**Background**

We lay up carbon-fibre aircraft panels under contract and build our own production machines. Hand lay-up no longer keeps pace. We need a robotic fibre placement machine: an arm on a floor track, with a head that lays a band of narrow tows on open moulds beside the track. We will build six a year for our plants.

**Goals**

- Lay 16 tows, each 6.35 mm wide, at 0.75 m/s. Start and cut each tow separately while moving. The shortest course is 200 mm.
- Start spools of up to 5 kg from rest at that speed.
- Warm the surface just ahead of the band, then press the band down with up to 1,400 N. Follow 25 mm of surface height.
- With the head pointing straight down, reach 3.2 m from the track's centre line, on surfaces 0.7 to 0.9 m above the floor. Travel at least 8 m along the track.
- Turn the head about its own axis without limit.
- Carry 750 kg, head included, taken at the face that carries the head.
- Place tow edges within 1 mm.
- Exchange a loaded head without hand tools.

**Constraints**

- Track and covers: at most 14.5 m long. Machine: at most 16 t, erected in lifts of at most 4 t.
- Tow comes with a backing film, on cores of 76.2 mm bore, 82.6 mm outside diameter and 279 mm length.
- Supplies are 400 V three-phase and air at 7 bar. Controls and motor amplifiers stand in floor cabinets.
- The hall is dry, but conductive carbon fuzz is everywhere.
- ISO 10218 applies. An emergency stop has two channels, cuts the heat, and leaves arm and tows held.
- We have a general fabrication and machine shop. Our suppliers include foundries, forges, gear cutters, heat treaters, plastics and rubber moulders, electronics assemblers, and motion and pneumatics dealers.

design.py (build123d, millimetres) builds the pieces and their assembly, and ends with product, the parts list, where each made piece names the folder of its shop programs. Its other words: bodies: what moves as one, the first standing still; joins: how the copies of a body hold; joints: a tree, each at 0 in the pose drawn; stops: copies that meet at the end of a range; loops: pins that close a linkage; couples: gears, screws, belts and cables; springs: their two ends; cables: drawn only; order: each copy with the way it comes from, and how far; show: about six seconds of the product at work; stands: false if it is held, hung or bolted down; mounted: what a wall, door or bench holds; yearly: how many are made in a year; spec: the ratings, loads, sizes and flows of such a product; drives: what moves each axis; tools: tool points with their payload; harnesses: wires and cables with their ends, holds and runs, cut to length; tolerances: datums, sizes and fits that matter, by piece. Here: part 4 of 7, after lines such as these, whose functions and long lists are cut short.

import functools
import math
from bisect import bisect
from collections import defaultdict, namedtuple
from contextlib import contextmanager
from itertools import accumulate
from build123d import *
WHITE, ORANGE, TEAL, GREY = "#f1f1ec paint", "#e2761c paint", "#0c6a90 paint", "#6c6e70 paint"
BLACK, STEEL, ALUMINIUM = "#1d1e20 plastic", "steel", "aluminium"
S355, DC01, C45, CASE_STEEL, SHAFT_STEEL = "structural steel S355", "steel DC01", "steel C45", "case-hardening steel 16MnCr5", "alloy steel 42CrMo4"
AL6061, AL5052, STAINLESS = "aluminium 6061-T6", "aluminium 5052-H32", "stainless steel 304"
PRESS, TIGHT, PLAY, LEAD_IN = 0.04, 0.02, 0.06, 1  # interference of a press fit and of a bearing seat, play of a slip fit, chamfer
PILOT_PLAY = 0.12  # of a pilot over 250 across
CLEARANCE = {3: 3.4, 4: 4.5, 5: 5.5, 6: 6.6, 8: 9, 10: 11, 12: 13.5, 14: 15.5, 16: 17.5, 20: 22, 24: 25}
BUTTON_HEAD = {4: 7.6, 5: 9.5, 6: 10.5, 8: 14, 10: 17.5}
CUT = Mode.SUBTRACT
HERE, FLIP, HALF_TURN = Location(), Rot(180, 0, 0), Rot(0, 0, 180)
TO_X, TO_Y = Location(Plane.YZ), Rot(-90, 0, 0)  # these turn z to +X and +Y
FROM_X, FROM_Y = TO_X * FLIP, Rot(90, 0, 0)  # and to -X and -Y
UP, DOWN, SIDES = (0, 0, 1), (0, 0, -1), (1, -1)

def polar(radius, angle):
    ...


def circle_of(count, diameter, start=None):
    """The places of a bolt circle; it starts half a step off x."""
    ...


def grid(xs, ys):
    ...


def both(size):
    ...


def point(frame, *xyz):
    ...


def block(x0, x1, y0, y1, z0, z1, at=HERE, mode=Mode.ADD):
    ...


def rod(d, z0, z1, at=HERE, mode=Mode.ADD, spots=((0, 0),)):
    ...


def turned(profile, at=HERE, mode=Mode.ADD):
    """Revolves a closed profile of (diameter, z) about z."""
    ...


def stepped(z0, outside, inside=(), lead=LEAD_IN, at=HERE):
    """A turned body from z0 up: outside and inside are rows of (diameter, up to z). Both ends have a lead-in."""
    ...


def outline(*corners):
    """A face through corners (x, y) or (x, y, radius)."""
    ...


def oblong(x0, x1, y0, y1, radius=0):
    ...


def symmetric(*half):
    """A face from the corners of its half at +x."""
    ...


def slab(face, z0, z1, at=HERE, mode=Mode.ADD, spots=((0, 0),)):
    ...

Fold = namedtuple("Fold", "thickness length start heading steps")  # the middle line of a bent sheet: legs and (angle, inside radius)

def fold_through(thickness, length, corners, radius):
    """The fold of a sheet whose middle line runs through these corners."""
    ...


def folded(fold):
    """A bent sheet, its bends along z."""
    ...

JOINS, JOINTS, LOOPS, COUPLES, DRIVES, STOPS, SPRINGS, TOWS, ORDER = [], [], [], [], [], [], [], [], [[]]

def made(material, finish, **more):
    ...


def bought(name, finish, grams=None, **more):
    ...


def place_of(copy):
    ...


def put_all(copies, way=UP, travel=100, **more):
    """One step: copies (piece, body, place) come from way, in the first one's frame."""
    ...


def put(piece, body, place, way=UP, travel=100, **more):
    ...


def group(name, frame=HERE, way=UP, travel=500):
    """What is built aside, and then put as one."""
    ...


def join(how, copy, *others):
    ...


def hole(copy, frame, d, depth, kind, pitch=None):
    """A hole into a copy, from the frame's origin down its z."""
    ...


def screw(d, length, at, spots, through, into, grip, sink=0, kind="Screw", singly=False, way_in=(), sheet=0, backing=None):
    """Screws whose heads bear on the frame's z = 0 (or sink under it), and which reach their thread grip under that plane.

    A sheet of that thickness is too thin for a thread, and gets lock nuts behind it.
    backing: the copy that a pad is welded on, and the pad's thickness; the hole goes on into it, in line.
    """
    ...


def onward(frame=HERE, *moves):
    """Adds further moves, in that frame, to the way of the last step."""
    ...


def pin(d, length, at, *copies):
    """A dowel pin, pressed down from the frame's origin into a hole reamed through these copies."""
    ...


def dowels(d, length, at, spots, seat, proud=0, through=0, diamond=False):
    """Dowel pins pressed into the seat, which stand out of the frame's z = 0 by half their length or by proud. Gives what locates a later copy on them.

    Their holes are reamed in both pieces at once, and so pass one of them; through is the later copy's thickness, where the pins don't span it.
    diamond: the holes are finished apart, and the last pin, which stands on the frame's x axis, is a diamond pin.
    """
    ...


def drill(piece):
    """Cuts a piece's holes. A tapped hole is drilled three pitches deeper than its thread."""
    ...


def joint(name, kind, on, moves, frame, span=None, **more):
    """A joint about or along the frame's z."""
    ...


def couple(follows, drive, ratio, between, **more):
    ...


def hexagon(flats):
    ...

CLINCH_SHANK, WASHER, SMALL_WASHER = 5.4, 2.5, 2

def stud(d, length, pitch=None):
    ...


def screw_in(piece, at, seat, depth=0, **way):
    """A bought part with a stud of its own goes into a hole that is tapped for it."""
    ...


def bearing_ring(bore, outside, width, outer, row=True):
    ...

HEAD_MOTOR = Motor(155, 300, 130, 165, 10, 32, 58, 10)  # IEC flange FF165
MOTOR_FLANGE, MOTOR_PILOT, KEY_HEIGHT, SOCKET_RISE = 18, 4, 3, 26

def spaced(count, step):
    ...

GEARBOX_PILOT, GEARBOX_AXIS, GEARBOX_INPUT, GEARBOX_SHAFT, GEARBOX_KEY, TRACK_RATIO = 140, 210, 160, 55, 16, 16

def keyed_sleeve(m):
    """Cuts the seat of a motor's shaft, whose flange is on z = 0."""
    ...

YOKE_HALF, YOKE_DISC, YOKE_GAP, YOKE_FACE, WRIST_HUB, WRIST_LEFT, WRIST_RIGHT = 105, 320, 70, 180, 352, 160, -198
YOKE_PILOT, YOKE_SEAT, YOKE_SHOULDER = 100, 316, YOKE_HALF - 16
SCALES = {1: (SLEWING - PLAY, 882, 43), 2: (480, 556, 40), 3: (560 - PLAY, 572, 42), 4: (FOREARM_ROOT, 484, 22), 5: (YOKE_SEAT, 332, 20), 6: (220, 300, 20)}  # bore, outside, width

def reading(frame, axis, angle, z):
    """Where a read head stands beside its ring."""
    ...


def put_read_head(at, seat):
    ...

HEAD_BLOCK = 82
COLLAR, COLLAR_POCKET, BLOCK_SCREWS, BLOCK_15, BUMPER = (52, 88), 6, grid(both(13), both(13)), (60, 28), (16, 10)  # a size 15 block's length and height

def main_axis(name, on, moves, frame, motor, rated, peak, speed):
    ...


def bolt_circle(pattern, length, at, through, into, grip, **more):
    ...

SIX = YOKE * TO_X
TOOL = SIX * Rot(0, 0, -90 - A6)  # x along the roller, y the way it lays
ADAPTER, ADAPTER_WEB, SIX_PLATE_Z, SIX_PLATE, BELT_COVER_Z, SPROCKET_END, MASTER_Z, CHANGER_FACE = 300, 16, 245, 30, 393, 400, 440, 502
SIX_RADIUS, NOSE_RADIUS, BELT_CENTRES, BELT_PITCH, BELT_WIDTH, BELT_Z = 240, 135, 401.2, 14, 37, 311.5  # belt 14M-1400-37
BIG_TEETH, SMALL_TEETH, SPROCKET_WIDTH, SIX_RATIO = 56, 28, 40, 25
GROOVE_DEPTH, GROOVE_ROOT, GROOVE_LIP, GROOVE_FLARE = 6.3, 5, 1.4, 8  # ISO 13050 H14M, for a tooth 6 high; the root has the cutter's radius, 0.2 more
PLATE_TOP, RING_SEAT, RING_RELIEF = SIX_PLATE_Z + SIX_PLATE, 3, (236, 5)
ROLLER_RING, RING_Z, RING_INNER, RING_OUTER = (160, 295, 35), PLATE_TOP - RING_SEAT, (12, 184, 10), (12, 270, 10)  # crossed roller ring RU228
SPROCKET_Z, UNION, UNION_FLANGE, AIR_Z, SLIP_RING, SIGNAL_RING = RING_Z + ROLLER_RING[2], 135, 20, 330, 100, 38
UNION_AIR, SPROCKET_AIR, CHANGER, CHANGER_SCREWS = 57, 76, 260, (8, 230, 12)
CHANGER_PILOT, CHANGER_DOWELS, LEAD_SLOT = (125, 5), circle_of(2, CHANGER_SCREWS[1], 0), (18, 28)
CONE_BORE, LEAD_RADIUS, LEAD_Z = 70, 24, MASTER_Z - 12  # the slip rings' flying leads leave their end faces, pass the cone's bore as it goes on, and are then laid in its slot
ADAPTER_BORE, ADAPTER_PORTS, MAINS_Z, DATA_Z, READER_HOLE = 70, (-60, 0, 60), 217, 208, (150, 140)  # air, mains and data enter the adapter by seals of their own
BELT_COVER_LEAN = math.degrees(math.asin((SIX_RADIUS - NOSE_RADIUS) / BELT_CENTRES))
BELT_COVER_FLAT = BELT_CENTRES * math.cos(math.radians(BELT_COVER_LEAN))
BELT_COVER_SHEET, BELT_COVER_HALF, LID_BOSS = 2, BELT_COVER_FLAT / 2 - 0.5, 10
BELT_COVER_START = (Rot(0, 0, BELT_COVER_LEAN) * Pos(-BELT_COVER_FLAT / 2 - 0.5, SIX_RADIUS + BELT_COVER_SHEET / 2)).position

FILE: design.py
BELT_COVER = Fold(BELT_COVER_SHEET, BELT_COVER_Z - SIX_PLATE_Z, tuple(BELT_COVER_START)[:2], 180 + BELT_COVER_LEAN, [BELT_COVER_HALF, (180 - 2 * BELT_COVER_LEAN, NOSE_RADIUS), BELT_COVER_FLAT, (180 + 2 * BELT_COVER_LEAN, SIX_RADIUS), BELT_COVER_HALF])
TENSION_PLATE, TENSION_ENDS, TENSION_TRAVEL, TENSION_SCREWS, GEARBOX_FLANGE = 12, (-95, 118), 6, grid((-55, 90), both(102)), 14


def teardrop(big, small, centres=BELT_CENTRES):
    """The outline round two wheels, the small one at -x."""
    a = 90 + math.degrees(math.asin((big - small) / centres))
    near, far = [Vector(polar(big, t)) for t in (-a, 0, a)], [Vector(polar(small, t)) - Vector(centres, 0) for t in (a, 180, -a)]
    return Face(Wire([Edge.make_three_point_arc(*near), Edge.make_line(near[2], far[0]), Edge.make_three_point_arc(*far), Edge.make_line(far[2], near[0])]))


def sprocket_size(teeth):
    return round(teeth * BELT_PITCH / math.pi - 2.8, 1)


def groove_side(teeth, inset=0):
    """One side of the tooth gap on +x: its bottom, the ends of its flared flank, the middle and end of its round lip, and the centres of root and lip."""
    rim = sprocket_size(teeth) / 2
    root, along, across = Vector(rim - GROOVE_DEPTH + GROOVE_ROOT, 0), Vector(polar(1, GROOVE_FLARE)), Vector(polar(1, 90 + GROOVE_FLARE))
    start = root + across * (GROOVE_ROOT + GROOVE_LIP)
    lip = start + along * (math.sqrt((rim - GROOVE_LIP) ** 2 - start.dot(across) ** 2) - start.dot(along))
    ways = (-across, (lip.normalized() - across).normalized(), lip.normalized())
    return [root - Vector(GROOVE_ROOT - inset, 0), root + across * (GROOVE_ROOT - inset), *(lip + way * (GROOVE_LIP + inset) for way in ways), root, lip]


def grooves(teeth, z0, z1):
    bottom, foot, top, middle, end, *_ = groove_side(teeth)
    outside = end + Vector(2, 0)
    side = [Edge.make_line(foot, top), Edge.make_three_point_arc(top, middle, end), Edge.make_line(end, outside)]
    gap = Face(Wire([Edge.make_three_point_arc(foot, bottom, (foot.X, -foot.Y)), *side, *(edge.mirror(Plane.XZ) for edge in side), Edge.make_line(outside, (outside.X, -outside.Y))]))
    add([Rot(0, 0, k * 360 / teeth) * Pos(0, 0, z0) * Solid.extrude(gap, (0, 0, z1 - z0)) for k in range(teeth)], mode=CUT)


@made(AL6061, "#77746a paint")
def make_wrist_adapter():
    with BuildPart() as part:
        stepped(YOKE_FACE - 8, [(YOKE_PILOT - PLAY, YOKE_FACE), (ADAPTER, SIX_PLATE_Z)], [(ADAPTER_BORE, YOKE_FACE + ADAPTER_WEB), (230, SIX_PLATE_Z)])
        drill("Wrist adapter")
    return part.part


@made(AL6061, ALUMINIUM)
def make_belt_plate():
    with BuildPart() as part:
        slab(teardrop(SIX_RADIUS, NOSE_RADIUS), 0, SIX_PLATE)
        rod(UNION, 0, SIX_PLATE, mode=CUT)
        rod(ROLLER_RING[1] + PILOT_PLAY, SIX_PLATE - RING_SEAT, SIX_PLATE, mode=CUT)  # centres the bearing on the union
        rod(RING_RELIEF[0], SIX_PLATE - RING_RELIEF[1], SIX_PLATE, mode=CUT)  # clears the bearing's inner ring
        rod(GEARBOX_PILOT + 2 * TENSION_TRAVEL, 0, SIX_PLATE, mode=CUT, spots=[(-BELT_CENTRES, 0)])
        drill("Belt plate")
    return part.part


HORN, HORN_X, HORN_SCREWS = 15, -70, (151, 171)


@made(AL6061, "#3a3a38 paint")
def make_yoke_horn():
    """The gusset with a horn, fore and aft on the belt housing. The cables of motor 6 pass under the front one."""
    with BuildPart() as part:
        slab(outline((138, 0), (182, 0), (182, 53, 20), (262, 53, 30), (300, 72, 3), (138, 72, 4)), 0, HORN)
        drill("Yoke horn")
    return part.part


@made(S355, "zinc steel")
def make_tension_plate():
    half, ends = CLEARANCE[12] / 2, both(TENSION_TRAVEL)
    slot = Face(Wire([*(Edge.make_three_point_arc((x, -half), (x + math.copysign(half, x), 0), (x, half)) for x in ends), *(Edge.make_line((ends[0], y), (ends[1], y)) for y in both(half))]))
    with BuildPart() as part:  # carries the gearbox, and slides to tighten the belt
        slab(outline(*((TENSION_ENDS[0], y, 45) for y in both(120)), *((TENSION_ENDS[1], -y, 10) for y in both(120))), 0, TENSION_PLATE)
        rod(GEARBOX_PILOT + 0.5, 0, TENSION_PLATE, mode=CUT)
        slab(slot, 0, TENSION_PLATE, mode=CUT, spots=TENSION_SCREWS)
        drill("Tension plate")
    return part.part


@made(S355, "zinc steel")
def make_jack_block():
    with BuildPart() as part:
        block(*both(10), *both(30), 0, 15)
        drill("Jack block")
    return part.part


@made(STAINLESS, "#c4c0a4 paint")
def make_belt_cover_wall():
    with BuildPart() as part:
        folded(BELT_COVER)
        drill("Belt cover wall")
    return part.part


@made(STAINLESS, "#c4c0a4 paint")
def make_lid_boss():
    with BuildPart() as part:
        block(*both(LID_BOSS / 2), *both(LID_BOSS / 2), 0, 20)
        drill("Lid boss")
    return part.part


def belt_lid(name, side):
    """The lids part on the axis, so that each slides out from under the changer's cone."""
    with BuildPart() as part:
        slab(teardrop(SIX_RADIUS + BELT_COVER_SHEET, NOSE_RADIUS + BELT_COVER_SHEET), 0, BELT_COVER_SHEET)
        rod(SCALES[6][0] + 6, 0, BELT_COVER_SHEET, mode=CUT)
        block(side * 0.3, -side * 2 * BELT_CENTRES, *both(BELT_CENTRES), 0, BELT_COVER_SHEET, mode=CUT)
        drill(name)
    return part.part


@made(STAINLESS, "#c4c0a4 paint")
def make_long_belt_lid():
    return belt_lid("Long belt lid", -1)


@made(STAINLESS, "#c4c0a4 paint")
def make_short_belt_lid():
    return belt_lid("Short belt lid", 1)


@made(AL6061, ALUMINIUM)
def make_read_head_post():
    with BuildPart() as part:
        block(*both(30), *both(15), -HEAD_BLOCK, 0)
        drill("Read head post")
    return part.part


CROSSED_ROLLERS = "crossed roller bearing RU228, 160 x 295 x 35, sealed"


@bought(CROSSED_ROLLERS, STEEL, 6800)
def make_roller_ring_outer():
    with BuildPart() as part:
        stepped(0, [ROLLER_RING[1:]], [(220.1, 9.97), (237, 25.03), (220.1, ROLLER_RING[2])])
        drill("Roller ring outer")
    return part.part


@bought(CROSSED_ROLLERS, STEEL, 4600)
def make_roller_ring_inner():
    with BuildPart() as part:
        stepped(0, [(220, 10), (236, 25), (220, ROLLER_RING[2])], [ROLLER_RING[::2]])
        drill("Roller ring inner")
    return part.part


@made("aluminium 7075-T6", ALUMINIUM)
def make_head_sprocket():
    length = SPROCKET_END - SPROCKET_Z
    with BuildPart() as part:  # its bore is ground and hard-anodised for the union's glide rings
        stepped(-4, [(ROLLER_RING[0] - PLAY, 0), (214, 3), (sprocket_size(BIG_TEETH), 3 + SPROCKET_WIDTH), (SCALES[6][0], length)], [(UNION, length)])
        grooves(BIG_TEETH, 0, 4 + SPROCKET_WIDTH)
        drill("Head sprocket")
    return part.part


DRIVE_SPROCKET_Z, BELT_FLANGE = 278, (140, 3)


@made("aluminium 7075-T6", ALUMINIUM)
def make_drive_sprocket():
    hub = SPROCKET_Z + 3 - DRIVE_SPROCKET_Z
    with BuildPart() as part:
        stepped(0, [(96, hub - 5), (BELT_FLANGE[0], hub), (sprocket_size(SMALL_TEETH), hub + SPROCKET_WIDTH)], [(40, hub + SPROCKET_WIDTH)], 0.5)
        grooves(SMALL_TEETH, hub, hub + SPROCKET_WIDTH)
        drill("Drive sprocket")
    return part.part


@made(DC01, "zinc steel")
def make_belt_flange():
    with BuildPart() as part:
        rod(BELT_FLANGE[0], 0, BELT_FLANGE[1])
        drill("Belt flange")
    return part.part


@bought("toothed belt 14M-1400-37, carbon cord", "black rubber", 420, material="rubber")
def make_toothed_belt():
    big, small = sprocket_size(BIG_TEETH) / 2, sprocket_size(SMALL_TEETH) / 2
    with BuildPart() as part:
        slab(teardrop(big + 4, small + 4) - teardrop(big, small), 0, BELT_WIDTH)
    return part.part


HEAD_GEARBOX, HEAD_GEARBOX_LENGTH = "planetary gearbox 25:1 with flange output, 750 Nm peak", 150


@bought(HEAD_GEARBOX, "#1c3fa8 paint", 10000)
def make_head_gearbox():
    with BuildPart() as part:
        stepped(-35, [(GEARBOX_PILOT - PLAY, 0), (186, GEARBOX_FLANGE), (140, HEAD_GEARBOX_LENGTH)])
        slab(oblong(-72, 72, -72, 72, 14), HEAD_GEARBOX_LENGTH - 30, HEAD_GEARBOX_LENGTH)
        for d, z0, z1 in ((100.1, -35, 40.5), (117, -20.05, 0.05), (50.1, 40, HEAD_GEARBOX_LENGTH), (63, 59.95, 70.05), (HEAD_MOTOR.pilot, HEAD_GEARBOX_LENGTH - 5, HEAD_GEARBOX_LENGTH)):
            rod(d, z0, z1, mode=CUT)
        drill("Head gearbox")
    return part.part


@bought(HEAD_GEARBOX, STEEL, 4000)
def make_head_gearbox_output():
    face = SIX_PLATE_Z - TENSION_PLATE - DRIVE_SPROCKET_Z
    with BuildPart() as part:
        stepped(face - 6, [(40 - PLAY, face), (100, -20), (116, 0), (100, 40)])
        drill("Head gearbox output")
    return part.part


@bought(HEAD_GEARBOX, STEEL, 1000)
def make_head_gearbox_input():
    with BuildPart() as part:
        stepped(41 - HEAD_GEARBOX_LENGTH, [(50, 60 - HEAD_GEARBOX_LENGTH), (62, 70 - HEAD_GEARBOX_LENGTH), (50, -10)])
        keyed_sleeve(HEAD_MOTOR)
    return part.part


SEAL_Z = [AIR_Z + z for z in both(12)]
UNION_GROOVES = [(118, AIR_Z, 8), *((127, z, 4.2) for z in SEAL_Z)]  # root, middle, width
INLET_SEAT, INLET_THREAD, AIR_FITTING, HOSE_GROMMET = 84, (13.16, 1.337), 24, 16  # the flat of the air port; ISO 228 G1/4


@made(AL6061, ALUMINIUM)
def make_air_union():
    pilot, land = UNION - PLAY, UNION - 0.4
    with BuildPart() as part:
        stepped(SIX_PLATE_Z - UNION_FLANGE, [(190, SIX_PLATE_Z), (pilot, RING_Z), (land, AIR_Z + 22)], [(SLIP_RING, AIR_Z + 22)])
        turned([(pilot, RING_Z), (land, RING_Z + 3), (land - 4, RING_Z)])
        for root, z, width in UNION_GROOVES:
            turned([(root, z - width / 2), (UNION, z - width / 2), (UNION, z + width / 2), (root, z + width / 2)], mode=CUT)
        block(INLET_SEAT, UNION, *both(UNION), SIX_PLATE_Z - UNION_FLANGE, SIX_PLATE_Z, Rot(0, 0, ADAPTER_PORTS[0]), CUT)
        drill("Air union")
    return part.part


@bought("ORING 127x3", "black rubber")
def make_union_seal():
    with BuildPart() as part:  # it stands still, and presses the glide ring outward
        Torus(65, 1.5)
    return part.part


@bought("rotary glide ring for a 135 bore, filled PTFE, runs dry", BLACK, 5, material="PTFE", flexible=True)
def make_glide_ring():
    with BuildPart() as part:
        stepped(-2, [(UNION, 2)], [(UNION - 2.9, 2)], 0.2)
    return part.part


CORE_PLUG, PORT_SEAL, AIR_INLET_Z = (10, 4), (10, 1.2), SIX_PLATE_Z - UNION_FLANGE / 2  # diameter and depth


@bought("push-in fitting G1/4 for a 12 mm hose, with sealing ring and inside hexagon", "brass", 30, material="brass", threads=stud(INLET_THREAD[0], 8, INLET_THREAD[1]))
def make_air_fitting():
    with BuildPart() as part:
        stepped(-8, [(INLET_THREAD[0], 0), (19, AIR_FITTING - 3), (17, AIR_FITTING)], [(6, AIR_FITTING)], 0.5)
    return part.part


@bought("sealing grommet for a 12 mm hose in a 16 mm hole", "black rubber", 2, material="rubber")
def make_hose_grommet():
    with BuildPart() as part:
        stepped(-12, [(HOSE_GROMMET + 0.9, 0), (19, 2)], [(12, 2)], 0.5)
    return part.part


@bought("end cap 70 x 8, rubber-covered steel", "black rubber", 35)
def make_adapter_cap():
    with BuildPart() as part:  # shuts the slip rings' terminals off from the yoke
        stepped(0, [(ADAPTER_BORE + 2 * PRESS, 8)], [(0, 2), (ADAPTER_BORE - 5, 8)], 0.5)
    return part.part


@bought("core plug DIN 443, 10 mm", "zinc steel", 1)
def make_core_plug():
    d, deep = CORE_PLUG
    with BuildPart() as part:
        stepped(-deep, [(d + 2 * PRESS, 0)], [(0, 0.8 - deep), (d - 1.5, 0)], 0.2)
    return part.part


@bought("ORING 7x1.5", "black rubber")
def make_port_seal():
    with BuildPart() as part:
        Torus(4.25, 0.75)
    return part.part


POWER_RING, DATA_RING, RING_HEAD = "through-bore slip ring, 6 rings 400 V 20 A", "capsule slip ring, Ethernet and 4 rings 24 V 2 A", 16
RING_LENGTH = SPROCKET_END - SIX_PLATE_Z + UNION_FLANGE


@bought(POWER_RING, BLACK, 2200)
def make_power_ring_stator():
    with BuildPart() as part:
        stepped(-RING_HEAD, [(136, 0), (SLIP_RING - PLAY, 160)], [(SIGNAL_RING, 14), (60.1, 99.97), (81, 120.03), (60.1, 160)])
        drill("Power ring stator")
    return part.part


@bought(POWER_RING, "brass", 1300)
def make_power_ring_rotor():
    with BuildPart() as part:
        stepped(15, [(60, 100), (80, 120), (60, 161), (SLIP_RING - 2, RING_LENGTH)], [(SIGNAL_RING + 1, 160), (SIGNAL_RING, RING_LENGTH)])
        drill("Power ring rotor")
    return part.part


@bought(DATA_RING, ALUMINIUM, 220)
def make_signal_ring_stator():
    with BuildPart() as part:
        stepped(-RING_HEAD - 18, [(48, -RING_HEAD), (SIGNAL_RING + PRESS, 110)], [(0, 59), (24.1, 79.97), (31, 90.03), (24.1, 110)])
    return part.part


@bought(DATA_RING, "brass", 130)
def make_signal_ring_rotor():
    with BuildPart() as part:
        stepped(60, [(24, 80), (30, 90), (24, 160), (SIGNAL_RING + PRESS, RING_LENGTH)])
    return part.part


@made(AL6061, "#3a3a38 paint")
def make_changer_cone():
    (pilot, high), (wide, deep) = CHANGER_PILOT, LEAD_SLOT
    with BuildPart() as part:
        turned([(CONE_BORE, SPROCKET_END), (336, SPROCKET_END), (340, SPROCKET_END + 2), (340, SPROCKET_END + 14), (290, MASTER_Z), (CONE_BORE, MASTER_Z)])
        stepped(SPROCKET_END - high, [(UNION - PLAY, SPROCKET_END + high)], [(SLIP_RING - 2 + PLAY, SPROCKET_END + high)])  # centres it in the sprocket, and the slip ring in it
        stepped(MASTER_Z - high, [(pilot - PLAY, MASTER_Z + high)], [(CONE_BORE, MASTER_Z + high)])
        block(*both(wide / 2), *both(200), MASTER_Z - deep, MASTER_Z + high, mode=CUT)
        drill("Changer cone")
    return part.part


MASTER = "robot tool changer, master side, 700 kg, fail-safe air lock, with power, data and air modules"
LOCK_BALL, LOCK_CAM, LOCK_Z, LOCK_BALLS = 18, 106, CHANGER_FACE + 22, range(0, 360, 60)


@bought(MASTER, STEEL)
def make_changer_ball():
    with BuildPart() as part:
        Sphere(LOCK_BALL / 2)
    return part.part


@bought(MASTER, STEEL)
def make_changer_cam():
    with BuildPart() as part:
        stepped(CHANGER_FACE + 10, [(LOCK_CAM, CHANGER_FACE + 30)])
    return part.part


@bought(MASTER, "#2a2a2a paint", 15500)
def make_changer_master():
    with BuildPart() as part:
        stepped(MASTER_Z, [(CHANGER, CHANGER_FACE), (130 - PLAY, CHANGER_FACE + 38)], [(CHANGER_PILOT[0], MASTER_Z + CHANGER_PILOT[1] + 1), (0, CHANGER_FACE + 38)], 1.5)
        rod(LOCK_CAM + PLAY, CHANGER_FACE + 10, CHANGER_FACE + 38, mode=CUT)
        for angle in LOCK_BALLS:
            rod(LOCK_BALL + 0.2, 40, 70, Pos(0, 0, LOCK_Z) * Rot(0, 0, angle + 30) * TO_X, CUT)
        slab(oblong(-30, 30, -55, 55, 6), MASTER_Z + 6, CHANGER_FACE, spots=grid(both(152), [0]))
        rod(20 - PLAY, CHANGER_FACE, CHANGER_FACE + 40, spots=grid([0], both(105)))  # guide pins
        drill("Changer master")
    return part.part


HUB_Z = 550


@bought("robot tool changer, tool side, 700 kg, with power, data and air modules", "#2a2a2a paint", 11000)
def make_changer_tool():
    with BuildPart() as part:
        stepped(CHANGER_FACE, [(CHANGER, HUB_Z)], [(130, HUB_Z)], 2)
        race = LOCK_Z - LOCK_BALL / math.sqrt(2)
        turned([(0, race), (LOCK_CAM + LOCK_BALL, race), (LOCK_CAM + LOCK_BALL + 22, race + 11), (LOCK_CAM + LOCK_BALL + 22, HUB_Z), (0, HUB_Z)], mode=CUT)
        slab(oblong(-30, 30, -55, 55, 6), CHANGER_FACE, HUB_Z, spots=grid(both(152), [0]))
        rod(20, CHANGER_FACE, HUB_Z, mode=CUT, spots=grid([0], both(105)))
        drill("Changer tool")
    return part.part


def level(z):
    return SIX * Pos(0, 0, z)

def build_axis_six():
    nose = level(SIX_PLATE_Z) * FLIP * Pos(-BELT_CENTRES, 0)
    drive = nose * Pos(0, 0, TENSION_PLATE)
    adapter = put("Wrist adapter", "yoke", SIX)
    bolt_circle((12, 140, 12), 40, level(YOKE_FACE + ADAPTER_WEB), [adapter], "Yoke-1", ADAPTER_WEB)
    join("press", put("Adapter cap", "yoke", level(YOKE_FACE - 8)), adapter)
    hose, mains, data = (level(z) * Rot(0, 0, angle) * TO_X * Pos(0, 0, ADAPTER / 2) for angle, z in zip(ADAPTER_PORTS, (AIR_INLET_Z, MAINS_Z, DATA_Z)))
    hole(adapter, hose, HOSE_GROMMET, 40, "through")
    entries = [gripped("air entry", join("press", put("Hose grommet", "yoke", hose, travel=30), adapter), hose * Pos(0, 0, -5) * FLIP)]
    for name, piece, port in (("mains entry", "Mains gland", mains), ("data entry", "Data gland", data)):
        hole(adapter, port, *GLAND_SEAT, "flat")
        entries.append(put_gland(name, piece, port * Pos(0, 0, -GLAND_SEAT[1]), adapter, 36, inward=True))
    located = dowels(10, 24, level(SIX_PLATE_Z), circle_of(2, RING_OUTER[1]), adapter, through=SIX_PLATE)
    with group("axis 6", SIX, travel=150):
        plate = located(put("Belt plate", "yoke", level(SIX_PLATE_Z)))
        air, flange = SIX * Rot(0, 0, ADAPTER_PORTS[0]), level(SIX_PLATE_Z - UNION_FLANGE)
        union = put("Air union", "yoke", SIX, DOWN, 150)
        bolt_circle((4, 168, 6), 30, flange * Rot(0, 0, ADAPTER_PORTS[0]) * FLIP, [union], plate, UNION_FLANGE)
        mouth, inlet = air * Pos(UNION_AIR, 0, SIX_PLATE_Z - UNION_FLANGE) * FLIP, air * Pos(INLET_SEAT, 0, AIR_INLET_Z) * TO_X
        hole(union, mouth, 9, AIR_Z - SIX_PLATE_Z + UNION_FLANGE, "blind")
        hole(union, mouth, CORE_PLUG[0], CORE_PLUG[1] + 1, "ream")
        join("press", put("Core plug", "yoke", mouth), union)
        hole(union, inlet, 8, INLET_SEAT - UNION_AIR, "blind")
        screw_in("Air fitting", inlet, union)
        for z in SEAL_Z[::-1]:
            for piece in ("Union seal", "Glide ring"):
                put(piece, "yoke", level(z), travel=60)
        stator, rotor = put_all([("Power ring stator", "yoke", flange), ("Power ring rotor", "head", flange)], DOWN, 220)
        screw(5, 25, flange * FLIP * Pos(0, 0, RING_HEAD), circle_of(4, 122, 0), [stator], union, RING_HEAD)
        for copy, seat in zip(put_all([("Signal ring stator", "yoke", flange), ("Signal ring rotor", "head", flange)], DOWN, 220), (stator, rotor)):
            join("press", copy, seat)  # held by the power ring's set screws
        with group("head sprocket", SIX, travel=150):
            sprocket = put("Head sprocket", "head", level(SPROCKET_Z))
            port = level(AIR_Z) * TO_X * Pos(0, 0, sprocket_size(BIG_TEETH) / 2 - 7)
            hole(sprocket, port * Pos(0, 0, 3), 7.5, 57, "through")
            pin(8, 12, port, sprocket)  # with sealant, it plugs the cross drilling
            outer, inner = put_all([("Roller ring outer", "yoke", level(RING_Z)), ("Roller ring inner", "head", level(RING_Z))], DOWN)
            bolt_circle(RING_INNER, 45, level(RING_Z) * FLIP, [inner], sprocket, ROLLER_RING[2], sink=11)
    bolt_circle(RING_OUTER, 70, level(SPROCKET_Z), [outer, plate], adapter, SPROCKET_Z - SIX_PLATE_Z, sink=11)
    motor_at = drive * Pos(0, 0, HEAD_GEARBOX_LENGTH) * HALF_TURN
    slider, jack_at = put("Tension plate", "yoke", nose), nose * Pos(TENSION_ENDS[1] + TENSION_TRAVEL + 10, 0)
    put_all([("Washer", "yoke", drive * Pos(*spot)) for spot in TENSION_SCREWS])
    screw(12, 35, drive * Pos(0, 0, WASHER), TENSION_SCREWS, [], plate, TENSION_PLATE + WASHER)
    screw(8, 30, jack_at * Pos(0, 0, 15), grid([0], both(18)), [jack := put("Jack block", "yoke", jack_at)], plate, 15)
    screw(6, 35, nose * Pos(TENSION_ENDS[1] + 35, 0, TENSION_PLATE / 2) * TO_X, [(0, 0)], [], jack, 15 - TENSION_TRAVEL, way_in=(nose, (0, 0, 20), (0, 400, 0)))
    gearbox, output, sleeve = put_all([("Head gearbox", "yoke", drive), ("Head gearbox output", "drive sprocket", drive), ("Head gearbox input", "rotor 6", motor_at)])
    screw(8, 25, drive * Pos(0, 0, GEARBOX_FLANGE), circle_of(4, 168, 15) + circle_of(4, 168, -15), [gearbox], slider, GEARBOX_FLANGE)
    motor = put_all([("Head motor", "yoke", motor_at), ("Head rotor", "rotor 6", motor_at)])
    join("press", motor[1], sleeve)  # a keyed clamping hub
    screw(10, 35, motor_at * Pos(0, 0, MOTOR_FLANGE), circle_of(4, HEAD_MOTOR.circle), [], gearbox, MOTOR_FLANGE)
    small = put("Drive sprocket", "drive sprocket", level(DRIVE_SPROCKET_Z) * Pos(-BELT_CENTRES, 0))
    length = SPROCKET_Z + 3 + SPROCKET_WIDTH - DRIVE_SPROCKET_Z
    belt, keeper = put("Toothed belt", "yoke", level(BELT_Z)), put("Belt flange", "drive sprocket", place_of(small) * Pos(0, 0, length))
    bolt_circle((8, 72, 10), 90, place_of(keeper) * Pos(0, 0, BELT_FLANGE[1]), [keeper, small], output, length + BELT_FLANGE[1])
    join("press", put("Head scale", "head", level(PLATE_TOP + HEAD_BLOCK + 2)), sprocket)
    reader = reading(SIX, 6, 90, PLATE_TOP + HEAD_BLOCK)
    screw(6, 40, reader * Pos(0, 0, -HEAD_BLOCK - SIX_PLATE) * FLIP, grid(both(20), [0]), [plate], post := put("Read head post", "yoke", reader), SIX_PLATE)
    put_read_head(reader, post)
    hole(plate, level(PLATE_TOP) * Pos(*READER_HOLE), 24, SIX_PLATE, "through")
    main_axis("axis 6", "yoke", "head", level(RING_Z + 17), motor, 1200, 1500, 360)
    joint("drive sprocket", "hinge", "yoke", "drive sprocket", drive * FLIP)
    joint("rotor 6", "hinge", "yoke", "rotor 6", motor_at * FLIP)
    COUPLES.append({"follows": "drive sprocket", "drive": "axis 6", "between": [small, sprocket], "belt": belt})
    couple("rotor 6", "drive sprocket", SIX_RATIO, [sleeve, output], unit=True)
    return entries


def seal_port(copy, z):
    """An O-ring round the air passage, where it leaves a face."""
    at = level(z) * Pos(SPROCKET_AIR, 0)
    hole(copy, at, *PORT_SEAL, "flat")
    put("Port seal", "head", at * Pos(0, 0, -PORT_SEAL[1] / 2))


def close_axis_six():
    plate, sprocket, rotor, high = "Belt plate-1", "Head sprocket-1", "Power ring rotor-1", MASTER_Z - SPROCKET_END
    for s in SIDES:
        horn = put("Yoke horn", "yoke", level(SIX_PLATE_Z) * FLIP * Pos(HORN_X, 0) * Rot(0, 0, 90 + 90 * s) * TO_X * Pos(0, 0, -HORN / 2), (0, 1, 0), 30)
        onward(place_of(horn), (300, 0, 0))
        screw(6, 40, level(PLATE_TOP), grid([HORN_X], [s * y for y in HORN_SCREWS]), [plate], horn, SIX_PLATE)
    hole(sprocket, level(SPROCKET_END) * Pos(SPROCKET_AIR, 0), 6, SPROCKET_END - AIR_Z, "blind")
    seal_port(sprocket, SPROCKET_END)
    located = dowels(10, 24, level(SPROCKET_END), [(-92, 0)], sprocket, diamond=True)
    cone = located(put("Changer cone", "head", TOOL))
    bolt_circle((8, 184, 12), 50, level(MASTER_Z), [cone], sprocket, high, sink=13)
    bolt_circle((2, 85, 5), 45, level(MASTER_Z + CHANGER_PILOT[1]), [cone], rotor, high + CHANGER_PILOT[1], sink=8)
    hole(cone, level(MASTER_Z) * Pos(SPROCKET_AIR, 0), 6, high, "through")
    seal_port(cone, MASTER_Z)
    sockets = []
    for name, kind, size, ring, by, s, radius in (("Changer mains", HEAD_SUPPLY, "4 mm2 PTFE 600 V", rotor, "M23 5", 1, LEAD_RADIUS), ("Changer data", HEAD_DATA, "AWG22 PTFE", "Signal ring rotor-1", "M12 6", -1, 0)):
        sockets.append(plug("changer", "Changer master-1", by, (146, s * 55, MASTER_Z + 20), (0, s, 0), TOOL))
        root = plug("ring", ring, "lead", (0, s * radius, SPROCKET_END), UP, TOOL, row=(1, 0, 0))
        harness(name)  # the Ethernet leads are twisted in pairs under their braid
        run(root, sockets[-1], TOOL, (0, s * (radius + 8), LEAD_Z - 9), (0, s * (radius + 28), LEAD_Z), (0, s * 100, LEAD_Z), (0, s * 160, LEAD_Z), (22, s * 215, LEAD_Z + 3), (73, s * 234, 438), (125, s * 212, 450), (146, s * 160, 459), cover="braid")
        flying_leads(kind, size, root, sockets[-1])
    located = dowels(10, 24, TOOL * Pos(0, 0, MASTER_Z), CHANGER_DOWELS[1:], cone, diamond=True)
    balls = [("Changer ball", "head", TOOL * Pos(*polar((LOCK_CAM + LOCK_BALL) / 2, angle + 30), LOCK_Z)) for angle in LOCK_BALLS]
    master, *_ = put_all([("Changer master", "head", TOOL), ("Changer cam", "head", TOOL), *balls])
    bolt_circle(CHANGER_SCREWS, 70, TOOL * Pos(0, 0, CHANGER_FACE), [located(master)], cone, CHANGER_FACE - MASTER_Z, sink=14)
    while_open(last_put(), *sockets)
    hole(master, level(MASTER_Z) * Pos(SPROCKET_AIR, 0) * FLIP, 6, 20, "blind")
    top, inset = level(BELT_COVER_Z), LID_BOSS / 2
    flats = [Rot(0, 0, s * BELT_COVER_LEAN) * Pos(x - BELT_COVER_FLAT / 2, s * (SIX_RADIUS - inset)) for s in SIDES for x in spaced(4, 120)]
    inside = lambda radius: math.sqrt(radius**2 - inset**2) - inset
    rims = {"Long belt lid": [*flats, Pos(-inside(NOSE_RADIUS) - BELT_CENTRES, 0)], "Short belt lid": [Rot(0, 0, a) * Pos(inside(SIX_RADIUS), 0) for a in spaced(3, 80)]}
    with group("belt cover", SIX, travel=320):
        wall = put("Belt cover wall", "yoke", level(SIX_PLATE_Z))
        lugs = {lid: [join("weld", put("Lid boss", "yoke", top * spot * FLIP, DOWN), wall) for spot in spots] for lid, spots in rims.items()}
    for s in SIDES:
        side = level(SIX_PLATE_Z + SIX_PLATE / 2) * Rot(0, 0, s * (90 + BELT_COVER_LEAN)) * TO_X * Pos(0, 0, SIX_RADIUS + BELT_COVER_SHEET)
        screw(6, 12, side, grid([s * x for x in (25, 165, 225, 360)], [0]), [wall], plate, BELT_COVER_SHEET, kind="Button screw")
    for s, piece in zip(SIDES, lugs):
        lid = put(piece, "yoke", top, (-s, 0, 0), 200)
        for seat in lugs[piece]:
            screw(4, 8, place_of(seat) * FLIP * Pos(0, 0, BELT_COVER_SHEET), [(0, 0)], [lid], seat, BELT_COVER_SHEET, kind="Button screw")


# ---------------------------------------------------------------- Head: back plate, covers and the sixteen lanes of the creel

TOOL_LENGTH, BACK_Z, BACK_PLATE, HEAD_FLATS, FACETS, RIM_Z = 927, 645, 20, 1460, 12, 470
CREEL_Z, NIP_Z = BACK_Z + BACK_PLATE, CHANGER_FACE + TOOL_LENGTH
RIM_CORNER = (HEAD_FLATS / 2 + 1) / math.cos(math.pi / FACETS)
RIM = fold_through(2, CREEL_Z - RIM_Z, [polar(RIM_CORNER, a) for a in (-45, -15, 15, 45)], 2)
RIM = RIM._replace(start=tuple(point(Pos(*RIM.start) * Rot(0, 0, RIM.heading), 1, 0))[:2], steps=[RIM.steps[0] - 1, *RIM.steps[1:-1], RIM.steps[-1] - 1])  # a seam between quarters
RIM_BAND = RIM._replace(length=32, start=tuple(point(Pos(*RIM.start) * Rot(0, 0, RIM.heading), 0, -RIM.thickness))[:2], steps=[(s[0], s[1] + RIM.thickness) if isinstance(s, tuple) else s for s in RIM.steps])
LANES = [(side + way * a, way) for side in (0, 180) for way in SIDES for a in (14, 35, 55, 76)]
SPOOL_RADIUS, TAKE_UP_RADIUS, DANCER_RADIUS, DANCER_ANGLE, INDEX_RADIUS = 680, 490, 610, 10, 660
CORE, CORE_BORE, CORE_LENGTH, CORE_Z, WOUND, SPINDLE, BRAKE = 82.6, 76.2, 279, 52, 125, 20, 34  # 3 inch spool core
SPINDLE_END, HUB_FLANGE, REEL, REEL_END, REEL_POST = CORE_Z + CORE_LENGTH - 12, 96, 64, CORE_Z + CORE_LENGTH - 6, 15  # reel and dancer reach past both ends of the winding
REEL_BEARING, REEL_SHIM, REEL_FLOAT = (32, 9), 1.5, 0.3
POST_END = REEL_END + REEL_SHIM + REEL_FLOAT
DANCER_RAIL, DANCER_RAIL_TOP, DANCER_BLOCK, DANCER_FOOT, DANCER, SPRING_SEAT = (-132, 48), 8.5, (60, 40, 14), 45, 35, 122  # wide miniature guide, size 12
DANCER_TRAVEL, DANCER_SPRING_Z, DANCER_Z = SPRING_SEAT - 10 - DANCER_BLOCK[0] / 2, DANCER_BLOCK[2] + 14, DANCER_BLOCK[2] + DANCER_FOOT
SPRING_POCKETS, DANCER_SENSOR, REEL_CAP, CAP_SCREWS, INDEX_PLATE = (5, 14), (-40, 32, 124, 14), 5, circle_of(2, 48, 0), 10  # the sensor: place, length and width
DANCER_SPRING, SPRING_GUIDE = (10 - SPRING_SEAT - SPRING_POCKETS[0], SPRING_POCKETS[1] - DANCER_FOOT / 2), (18, 120)


def facets(flats):
    return outline(*circle_of(FACETS, flats / math.cos(math.pi / FACETS)))


@made(AL6061, ALUMINIUM)
def make_head_hub():
    with BuildPart() as part:
        stepped(0, [(CHANGER, BACK_Z - HUB_Z)], [(200, BACK_Z - HUB_Z)])
        drill("Head hub")
    return part.part


PLATE_WINDOWS = grid(both(270), [0])


@made(AL6061, ALUMINIUM)
def make_back_plate():
    with BuildPart() as part:
        slab(facets(HEAD_FLATS - 0.02), 0, BACK_PLATE)
        fillet(part.edges().filter_by(Axis.Z), 8)
        slab(oblong(-70, 70, -70, 70, 30), 0, BACK_PLATE, mode=CUT, spots=PLATE_WINDOWS)
        drill("Back plate")
    return part.part


@made(AL5052, WHITE)
def make_rim_cover():
    with BuildPart() as part:
        folded(RIM)
        drill("Rim cover")
    return part.part


@made(AL5052, WHITE)
def make_rim_band():
    with BuildPart() as part:  # clamps the cover's lower edge
        folded(RIM_BAND)
        drill("Rim band")
    return part.part


@made(AL5052, WHITE)
def make_head_lid():
    with BuildPart() as part:
        slab(facets(HEAD_FLATS + 3.6), 0, 3)
        rod(420, 0, 3, mode=CUT)
    return part.part


@bought("draw latch 60 x 18, over-centre", BLACK, 35, material="PA6")
def make_draw_latch():
    """Its back is on z = 0, and its hook lies over the lid at -y."""
    with BuildPart() as part:
        slab(outline((-3, -8), (-9, -8), (-9, 6, 3), (12, 14, 8), (56, 9, 3), (56, 0), (-3, 0)), -9, 9, TO_X)
        drill("Draw latch")
    return part.part


@made(C45, "zinc steel")
def make_index_pin():
    with BuildPart() as part:
        turned([(0, 0), (48, 0), (50, 1), (50, 20), (36, 27), (36, 150), (20, 180), (0, 180)])
        drill("Index pin")
    return part.part


@made(AL6061, "#77746a paint")
def make_index_plate():
    with BuildPart() as part:
        slab(oblong(-105, 60, -55, 55, 8), 0, INDEX_PLATE)
        drill("Index plate")
    return part.part


# From its spool a tow runs round the inner side of the take-up reel, film side in, and so turns the reel, which winds the film at the tow's own speed.
# It goes back out to the dancer, nearly half way round that, and in to its guide pulley: the dancer's 82 of travel store 157 of tow.
# Each brake follows its own dancer: it lets go as the tow pulls the dancer in, and holds as the dancer falls back, so the spring alone sets the tension,
# 8 N at rest and 18 N at the end. The spring's 2 J start a spool of 8 kg at 0.85 m/s; the knurled feed roller pulls 22 N at 7 bar and 42 N at 12.
SPOOL_BRAKE = "pneumatic tension brake 3 Nm with bearings, spindle, motion sensor and a proportional valve 24 V 2 W with dancer input"


@bought(SPOOL_BRAKE, BLACK, 900)
def make_spool_brake():
    with BuildPart() as part:
        stepped(0, [(112, BRAKE)], [(0, 7), (SPINDLE + 0.1, 13.97), (61, 20.03), (SPINDLE + 0.1, BRAKE)], 2)
        drill("Spool brake")
    return part.part


@bought(SPOOL_BRAKE, STEEL, 850)
def make_spindle():
    with BuildPart() as part:
        stepped(8, [(SPINDLE, 14), (60, 20), (SPINDLE, SPINDLE_END)])
        drill("Spindle")
    return part.part


@made(AL6061, ALUMINIUM)
def make_spool_hub():
    with BuildPart() as part:  # it is put on warm
        stepped(BRAKE + 2, [(HUB_FLANGE, CORE_Z), (CORE_BORE - 0.2, CORE_Z + 28)], [(SPINDLE - PRESS, CORE_Z + 28)])
    return part.part


@made(AL6061, "#6a2a6e paint")
def make_spool_lock():
    with BuildPart() as part:  # clamps the core end to end
        stepped(-30, [(CORE_BORE - 0.2, 0), (CORE, 4), (68, 18)], [(SPINDLE + 0.5, -10), (CLEARANCE[8], 18)])
        drill("Spool lock")
    return part.part


@bought("spool of 6.35 mm carbon prepreg tow on a 3 inch core", "#0a8296 plastic", 2600, material="PET", prop=True)
def make_spool():
    with BuildPart() as part:
        turned([(CORE_BORE, 0), (CORE, 0), (CORE, 16), (WOUND - 10, 20), (WOUND, 26), (WOUND, CORE_LENGTH - 26), (WOUND - 10, CORE_LENGTH - 20), (CORE, CORE_LENGTH - 16), (CORE, CORE_LENGTH), (CORE_BORE, CORE_LENGTH)])
    return part.part


@made("hardened shaft steel", STEEL)
def make_take_up_post():
    with BuildPart() as part:
        rod(REEL_POST, 0, POST_END)
        drill("Take up post")
    return part.part


@made("acetal (POM)", "#b8a414 plastic")
def make_take_up_reel():
    seat, width = REEL_BEARING[0] - 2 * PRESS, REEL_BEARING[1]
    with BuildPart() as part:
        stepped(REEL_SHIM, [(44, CORE_Z), (REEL, REEL_END)], [(seat, REEL_SHIM + width), (25, REEL_END - width), (seat, REEL_END)], 0.3)
        drill("Take up reel")
    return part.part


@made("acetal (POM)", BLACK)
def make_take_up_cap():
    """With its two screws eased it turns off by its keyholes, and the wound film slides off the reel."""
    with BuildPart() as part:
        stepped(0, [(100, REEL_CAP)], [(32, REEL_CAP)], 0)
        for turn in (HERE, HALF_TURN):
            at = turn * Pos(*CAP_SCREWS[0]) * Rot(0, 0, 11)
            rod(CLEARANCE[4], 0, REEL_CAP, at, CUT)
            block(*both(CLEARANCE[4] / 2), 0, 9, 0, REEL_CAP, at, CUT)
            rod(BUTTON_HEAD[4] + 1, 0, REEL_CAP, at, CUT, [(0, 9)])
    return part.part


@bought("BEARING 6002", STEEL)
def make_reel_bearing_outer():
    return bearing_ring(REEL_POST, *REEL_BEARING, True, row=False)


@bought("BEARING 6002", STEEL)
def make_reel_bearing_inner():
    return bearing_ring(REEL_POST, *REEL_BEARING, False, row=False)


@bought("support washer DIN 988, 15 x 21 x 1.5", STEEL, 2)
def make_reel_shim():
    with BuildPart() as part:
        stepped(0, [(21, REEL_SHIM)], [(REEL_POST + 0.1, REEL_SHIM)], 0)
    return part.part


DANCER_GUIDE = "wide miniature linear guide size 12, long block, rail 180"


def dancer_rail_face(play=0):
    return symmetric((12 + play, 0), (12 + play, 4 + play), (10.5 + play, 5.5), (12 + play, 7 - play), (12 + play, DANCER_RAIL_TOP + play))


@bought(DANCER_GUIDE, STEEL, 210)
def make_dancer_rail():
    with BuildPart() as part:
        slab(dancer_rail_face(), *DANCER_RAIL, TO_X)
        drill("Dancer rail")
    return part.part


@bought(DANCER_GUIDE, STEEL, 100)
def make_dancer_block():
    long, wide, high = DANCER_BLOCK
    with BuildPart() as part:
        block(*both(long / 2), *both(wide / 2), 3.4, high)
        slab(dancer_rail_face(0.03), *DANCER_RAIL, TO_X, CUT)
        drill("Dancer block")
    return part.part


@made(AL6061, ALUMINIUM)
def make_dancer_foot():
    with BuildPart() as part:
        block(*both(DANCER_FOOT / 2), *both(DANCER_BLOCK[1] / 2), 0, DANCER_FOOT)
        drill("Dancer foot")
    return part.part


@bought("inductive linear position sensor, range 90, 24 V 0.5 W", "#d8a010 plastic", 45, material="PA6")
def make_dancer_sensor():
    *_, long, wide = DANCER_SENSOR
    with BuildPart() as part:
        slab(oblong(-long / 2, long / 2, -wide / 2, wide / 2, 3), 0, wide)
        drill("Dancer sensor")
    return part.part


@bought("idler roller 35 x 262 between flanges, carbon tube on ball bearings, with M8 stud", "#3a3a38 plastic", 125, material="PA6", threads=stud(8, 12))
def make_dancer():
    with BuildPart() as part:
        stepped(-12, [(8, 2.5), (DANCER + 9, 4), (DANCER, REEL_END - DANCER_Z), (DANCER + 9, REEL_END - DANCER_Z + 3)], lead=0.5)
        slab(hexagon(13), 0, 2.5)
        slab(hexagon(6), REEL_END - DANCER_Z - 3, REEL_END, mode=CUT)
    return part.part


@made(AL6061, ALUMINIUM)
def make_spring_seat():
    with BuildPart() as part:
        block(*both(10), *both(16), DANCER_RAIL_TOP, DANCER_SPRING_Z + 16)
        drill("Spring seat")
    return part.part


@made("acetal (POM)", BLACK)
def make_spring_guide():
    with BuildPart() as part:  # keeps the dancer's long spring straight
        rod(SPRING_GUIDE[0], 0, SPRING_GUIDE[1])
        drill("Spring guide")
    return part.part


@bought("rubber bumper 16 x 10 with steel sleeve", "black rubber", 4, material="rubber")
def make_bumper():
    with BuildPart() as part:
        stepped(0, [BUMPER], [(CLEARANCE[4], BUMPER[1])], 0.5)
    return part.part


def coil(outside, wire, length):
    with BuildPart() as part:
        stepped(0, [(outside, length)], [(outside - 2 * wire, length)], 0)
    return part.part


DANCER_COIL, PISTON_COIL = (23.5, 1.4, DANCER_SPRING[1] - DANCER_SPRING[0]), (9.4, 0.7, 16)  # outside, wire, fitted length


@made("spring steel", STEEL)
def make_dancer_spring():
    return coil(*DANCER_COIL)


# ---------------------------------------------------------------- Head: compaction slide, and the two banks that clamp, feed and cut

TOWER_X, TOWER_PLATE, TOWER_END, CHEEK_X, CHEEK_PLATE, CROSSHEAD_Z, STROKE = 140, 40, 1090, 100, 12, 800, 30
TOWER_SCREWS = grid((TOWER_X + 10, TOWER_X + TOWER_PLATE - 10), both(80))  # one near each corner of its foot
GUIDE_Z, GUIDE_LENGTH, GUIDE_BLOCKS = 950, 260, (880, 1020)
ROLLER, ROLLER_WIDTH, ROLLER_CORE, AXLE = 70, 120, 40, 12
ROLLER_Z, TOW, TOW_THREAD = NIP_Z - ROLLER / 2, 6.35, 1.5
BANK_ANGLE, TRAY, LANE_WIDTH, LANE_DEPTH, MODULE_HEIGHT, CAP, VALVES = 15, 8, 6.7, 1, 45, 10, 36
OUTLET, GASKET, GASKET_SEAT = (7.6, 1.3), (18, 1), (19, 0.8)  # width and height
BLADE_PIT, OUTLET_RAMP = 5, (3.5, 25)  # past the blade a lane is wider, and its floor starts 3.5 deep and rises over 25, so that a fed end meets no edge
VEE = Pos(0, ROLLER / 2, ROLLER_Z - 9)  # where the tows of both banks meet
BANKS = [VEE * turn * Rot(BANK_ANGLE - 90, 0, 0) for turn in (HERE, HALF_TURN)]  # y runs up the tow, z out of the tray
LANE_X = [x + TOW / 2 for x in spaced(8, 2 * TOW)]
FEED_ROLLER, FEED_MODULE, FEED_TEETH, FEED_GEAR, FEED_END, FEED_FACE = 30, 1.5, 48, 12, 128, 55
FEED_DEPTH = FEED_ROLLER / 2 + LANE_DEPTH
CUT_Y, CLAMP_Y = 115, 260
FEED_Y = (FEED_MODULE * FEED_TEETH / 2 + FEED_DEPTH * math.cos(math.radians(BANK_ANGLE))) / math.sin(math.radians(BANK_ANGLE))
TRAY_SPAN, MODULE_SPAN, PISTON, STEM, PISTON_PLAY, PISTON_HEAD, STEM_END = (32, 290), (40, 290), 10, 7, 0.04, 8, 1
SPRING_FLOOR, SHEAR_BAR, PINCH, PINCH_WIDTH = MODULE_HEIGHT - PISTON_HEAD - PISTON_COIL[2], (190, 14, 5), 10, 7.4
TRAY_SEAT, MODULE_SEAT = (CUT_Y - BLADE_PIT, CUT_Y + SHEAR_BAR[1] + 0.5), (CUT_Y - 0.2, CUT_Y + SHEAR_BAR[1] + 0.1)  # of the shear bars
FORK, FORK_SPAN, FORK_SLOT, FORK_SPIGOT, HEAD_PLAY = 12, (2, 16), (12.2, 16.3), 4, 0.15  # the stem guides a piston, and its head floats on the seal
REDIRECT, REDIRECT_Y, PULLEY_ROWS, PULLEY_WHEEL, PULLEY_REACH, NECK = 26, 355, (50, 70, 86, 104, 134), 20, 45, (-28, 90)
REDIRECTS = [tuple(point(bank, 0, REDIRECT_Y, -LANE_DEPTH - REDIRECT / 2))[1:] for bank in BANKS]
HEATER_Z, HEATER_Y, HEATER_GAP = 1362, 105, 4
SCOOP_SHEET, SCOOP_RADIUS, SCOOP_FOOT = 1.5, ROLLER / 2 + 3, 30
ROLLER_IN_BANK = (BANKS[0].inverse() * Pos(0, 0, ROLLER_Z)).position
SCOOP_Y, SCOOP_Z = MODULE_SPAN[0] - SCOOP_SHEET / 2, ROLLER_IN_BANK.Z + SCOOP_RADIUS + SCOOP_SHEET / 2
SCOOP = fold_through(SCOOP_SHEET, ROLLER_WIDTH, [(SCOOP_Y, SCOOP_FOOT), (SCOOP_Y, SCOOP_Z), (ROLLER_IN_BANK.Y, SCOOP_Z)], 2)
SCOOP = SCOOP._replace(steps=[*SCOOP.steps, (27, SCOOP_RADIUS)])


def tower_face():
    return symmetric((110, CREEL_Z), (110, CREEL_Z + 40, 20), (85, 775, 20), (45, 812, 20), (40, TOWER_END, 15))


@made(AL6061, ALUMINIUM)
def make_tower_plate():
    with BuildPart() as part:  # two of them carry the slide, also when the head lies level
        slab(tower_face(), 0, TOWER_PLATE)
        drill("Tower plate")
    return part.part


def slide_rail_face(play=0):
    return symmetric((7.5 + play, 0), (7.5 + play, 6 + play), (5 + play, 9), (7.5 + play, 12 - play), (7.5 + play, 15 + play))


@bought("linear guide rail size 15, 260 long", STEEL, 380)
def make_slide_rail():
    with BuildPart() as part:
        slab(slide_rail_face(), *both(GUIDE_LENGTH / 2), FROM_Y)
        drill("Slide rail")
    return part.part


@bought("linear guide block size 15", STEEL, 180)
def make_slide_block():
    with BuildPart() as part:
        block(*both(17), *both(BLOCK_15[0] / 2), 4, BLOCK_15[1])
        slab(slide_rail_face(0.03), *both(40), FROM_Y, CUT)
        drill("Slide block")
    return part.part


COMPACTION_CYLINDER = "low-friction air cylinder 63 x 30, with overtravel switch"


@bought(COMPACTION_CYLINDER, ALUMINIUM, 1100)
def make_compaction_cylinder():
    with BuildPart() as part:
        slab(oblong(-42, 42, -42, 42, 8), 0, 100)
        rod(63.1, 45 - STROKE / 2, 60 + STROKE / 2, mode=CUT)
        rod(20.1, 60, 100, mode=CUT)
        drill("Compaction cylinder")
    return part.part


@bought(COMPACTION_CYLINDER, "chrome", 400)
def make_compaction_piston():
    with BuildPart() as part:
        stepped(45, [(63, 60), (20, CROSSHEAD_Z - CREEL_Z)], lead=0.5)
        drill("Compaction piston")
    return part.part


@made(AL6061, ALUMINIUM)
def make_crosshead():
    with BuildPart() as part:
        block(*both(CHEEK_X), *(ROLLER / 2 + y for y in both(150)), 0, 20)
        drill("Crosshead")
    return part.part


@bought("swivel guide pulley 20 for 6.35 mm tow, on ball bearings, with M6 stud", ALUMINIUM, 25, material="aluminium", threads=stud(6, 9))
def make_guide_pulley():
    """The tow comes from +x, and leaves along the swivel's axis."""
    radius = PULLEY_WHEEL / 2
    with BuildPart() as part:
        rod(6, -9, 0)
        slab(hexagon(10), 0, 8)
        slab(outline((-5, 8), (5, 8), (radius + 5, PULLEY_REACH + 5, 3), (radius - 5, PULLEY_REACH + 5, 3)), *both(6), FROM_Y)
        block(*both(PULLEY_WHEEL), *both(4.5), PULLEY_REACH - radius - 10, PULLEY_REACH + 5, mode=CUT)
        half = [(0, 5), (4, 5), (4, 4.2), (PULLEY_WHEEL + 4, 4.2), (PULLEY_WHEEL, 3.4)]
        turned(half + [(d, -z) for d, z in half[::-1]], Pos(radius, 0, PULLEY_REACH) * TO_Y)
    return part.part


def pulley_place(lane):
    """Each tow runs from its dancer to a pulley over its own lane; the nearer the roller's axis it comes from, the further out that lane lies."""
    angle, way = LANES[lane]
    x, y = polar(DANCER_RADIUS, angle + way * DANCER_ANGLE)
    side, row = math.copysign(1, y), lane % 4
    spot = sorted((side * lane_x for lane_x in LANE_X), reverse=x > 0)[row], ROLLER / 2 + side * PULLEY_ROWS[row + (row == 3 and x < 0)]
    return Pos(*spot, CROSSHEAD_Z + 20) * Rot(0, 0, round(math.degrees(math.atan2(y - spot[1], x - spot[0]))))


FEED_AXES = [tuple(point(bank, 0, FEED_Y, -FEED_DEPTH))[1:] for bank in BANKS]


def slide_cheek(name):
    with BuildPart() as part:
        slab(outline(*((y, CROSSHEAD_Z, 5) for y in NECK), (NECK[1], 915, 20), (170, 965, 20), (165, 1120, 40), (112, 1320, 30), (135, HEATER_Z), (50, HEATER_Z, 10), (15, ROLLER_Z + 18, 12), (-18, ROLLER_Z + 18, 12), (-95, 1120, 40), (-162, 1010, 20), (-162, 965, 20), (NECK[0], 915, 20)), 0, CHEEK_PLATE)
        drill(name)
    return part.part


@made(AL6061, "#4a4a48 paint")
def make_drive_cheek():
    return slide_cheek("Drive cheek")


@made(AL6061, "#4a4a48 paint")
def make_valve_cheek():
    return slide_cheek("Valve cheek")


@made(AL6061, ALUMINIUM)
def make_guide_tray():
    (deep, ramp), pit = OUTLET_RAMP, TRAY_SEAT[0]
    with BuildPart() as part:
        block(*both(CHEEK_X), *TRAY_SPAN, -TRAY, 0)
        slab(oblong(*both(LANE_WIDTH / 2), *TRAY_SPAN), -LANE_DEPTH, 0, mode=CUT, spots=grid(LANE_X, [0]))
        slab(oblong(*both(OUTLET[0] / 2), TRAY_SPAN[0], CUT_Y), -OUTLET[1], 0, mode=CUT, spots=grid(LANE_X, [0]))
        for x in LANE_X:
            slab(outline((pit, 0), (pit, -deep), (pit - ramp, -OUTLET[1]), (pit - ramp, 0)), *both(OUTLET[0] / 2), Pos(x, 0) * TO_X, CUT)
        block(*both(CHEEK_X), *TRAY_SEAT, -LANE_DEPTH - SHEAR_BAR[2], 0, mode=CUT)
        slab(oblong(-60, 60, FEED_Y - 15, FEED_Y + 15, 3), -TRAY, 0, mode=CUT)
        drill("Guide tray")
    return part.part


@made("tool steel O1", STEEL)
def make_shear_bar():
    """A pair, dowelled together and ground as one, lies on the supply side of the blades: the upper guides them, the lower is the fixed edge.

    The end that is fed again stays flat between the two; a blade bends only the end that leaves.
    """
    long, wide, high = SHEAR_BAR
    with BuildPart() as part:
        block(*both(long / 2), -wide, 0, 0, high)
        drill("Shear bar")
    return part.part


PISTONS, PISTON_GROOVE, SEAL_LEAD = grid(LANE_X, (CUT_Y, FEED_Y, CLAMP_Y)), (7.4, MODULE_HEIGHT - PISTON_HEAD / 2, 2), 0.4


@made(AL6061, ALUMINIUM)
def make_tow_module():
    with BuildPart() as part:
        block(*both(CHEEK_X), *MODULE_SPAN, 0, MODULE_HEIGHT)
        block(*both(CHEEK_X), *MODULE_SEAT, 0, SHEAR_BAR[2], mode=CUT)
        block(*both(CHEEK_X), *(FEED_Y + y for y in both(FORK_SLOT[0] / 2)), 0, FORK_SLOT[1], mode=CUT)  # keeps the pinch forks from turning
        rod(STEM, 0, MODULE_HEIGHT, mode=CUT, spots=PISTONS)
        rod(PISTON, SPRING_FLOOR, MODULE_HEIGHT, mode=CUT, spots=PISTONS)
        for spot in PISTONS:  # lead-in for the seal
            turned([(0, 0), (PISTON + 2 * SEAL_LEAD, 0), (PISTON - 1, -SEAL_LEAD - 0.5), (0, -SEAL_LEAD - 0.5)], Pos(*spot, MODULE_HEIGHT), CUT)
        drill("Tow module")
    return part.part


@made(STAINLESS, "#4a4a48 paint")
def make_scoop():
    """Takes the ends from both banks, and leads them round the turning roller, 3 mm off it, into the nip. It is coated with PTFE."""
    with BuildPart() as part:
        folded(SCOOP)
        drill("Scoop")
    return part.part


@made(AL6061, ALUMINIUM)
def make_port_strip():
    """Closes a row of eight piston bores, and carries their valves."""
    with BuildPart() as part:
        block(*both(80), *both(17.5), 0, CAP)
        block(*both(80), *both(GASKET_SEAT[0] / 2), 0, GASKET_SEAT[1], mode=CUT)
        drill("Port strip")
    return part.part


@made("rubber NBR", "black rubber")
def make_port_gasket():
    with BuildPart() as part:  # squeezed by a fifth; the pistons come to rest on it
        block(*both(80), *both(GASKET[0] / 2), 0, GASKET[1])
        drill("Port gasket")
    return part.part


@bought("bank of eight 3/2 solenoid valves 24 V 1 W, 12 bar, on one manifold with port seals", "#7a1c24 plastic", 420, material="aluminium")
def make_valve_bank():
    with BuildPart() as part:
        block(*both(80), *both(18), 0, VALVES)
        slab(oblong(-0.5, 0.5, -18, 18), 12, VALVES, mode=CUT, spots=grid(spaced(9, 2 * TOW), [0]))
        drill("Valve bank")
    return part.part


def round_piston(end, *tip):
    root, z, width = PISTON_GROOVE
    with BuildPart() as part:
        stepped(end, [*tip, (STEM - PISTON_PLAY, MODULE_HEIGHT - PISTON_HEAD), (PISTON - HEAD_PLAY, z - width / 2), (root, z + width / 2), (PISTON - HEAD_PLAY, MODULE_HEIGHT)], lead=0.3)
    return part.part


@bought("ORING 7x1.5", "black rubber")
def make_piston_seal():
    with BuildPart() as part:
        Torus(4.25, 0.75)
    return part.part


@made("stainless steel 303", STEEL)
def make_clamp_piston():
    return round_piston(STEM_END, (LANE_WIDTH - 0.7, STEM_END + 2.5))


BLADE_FLAT, BLADE_GAP, BLADE_EDGE, BLADE_ANGLE, SHEAR_ANGLE = 10, 0.01, STEM_END + 0.65, 45, 10  # the slanted edge cuts under a millimetre of the tow at a time

@made("tool steel O1", STEEL)
def make_cutter():
    with BuildPart() as part:  # pushes its blade past the fixed edge
        add(round_piston(STEM_END))
        block(*both(STEM), -STEM, BLADE_GAP, 0, BLADE_FLAT, mode=CUT)
        rise = STEM * math.tan(math.radians(BLADE_ANGLE))
        slab(outline((-STEM, BLADE_EDGE - rise), (STEM, BLADE_EDGE - rise), (STEM, BLADE_EDGE + rise)), *both(STEM), Rot(0, 0, SHEAR_ANGLE) * TO_X, CUT)
    return part.part


PINCH_Z, PINCH_SLOT, PINCH_GAP = STEM_END + PINCH / 2, STEM_END + PINCH + 0.5, PINCH_WIDTH + 0.1


@made("stainless steel 303", STEEL)
def make_pinch_piston():
    return round_piston(PINCH_SLOT + 0.2, (FORK_SPIGOT + TIGHT, FORK_SPAN[1]))


@made("stainless steel 303", STEEL)
def make_pinch_fork():
    with BuildPart() as part:
        block(*both(FORK / 2), *both(FORK / 2), *FORK_SPAN)
        block(*both(PINCH_GAP / 2), *both(FORK), 0, PINCH_SLOT, mode=CUT)
        drill("Pinch fork")
    return part.part
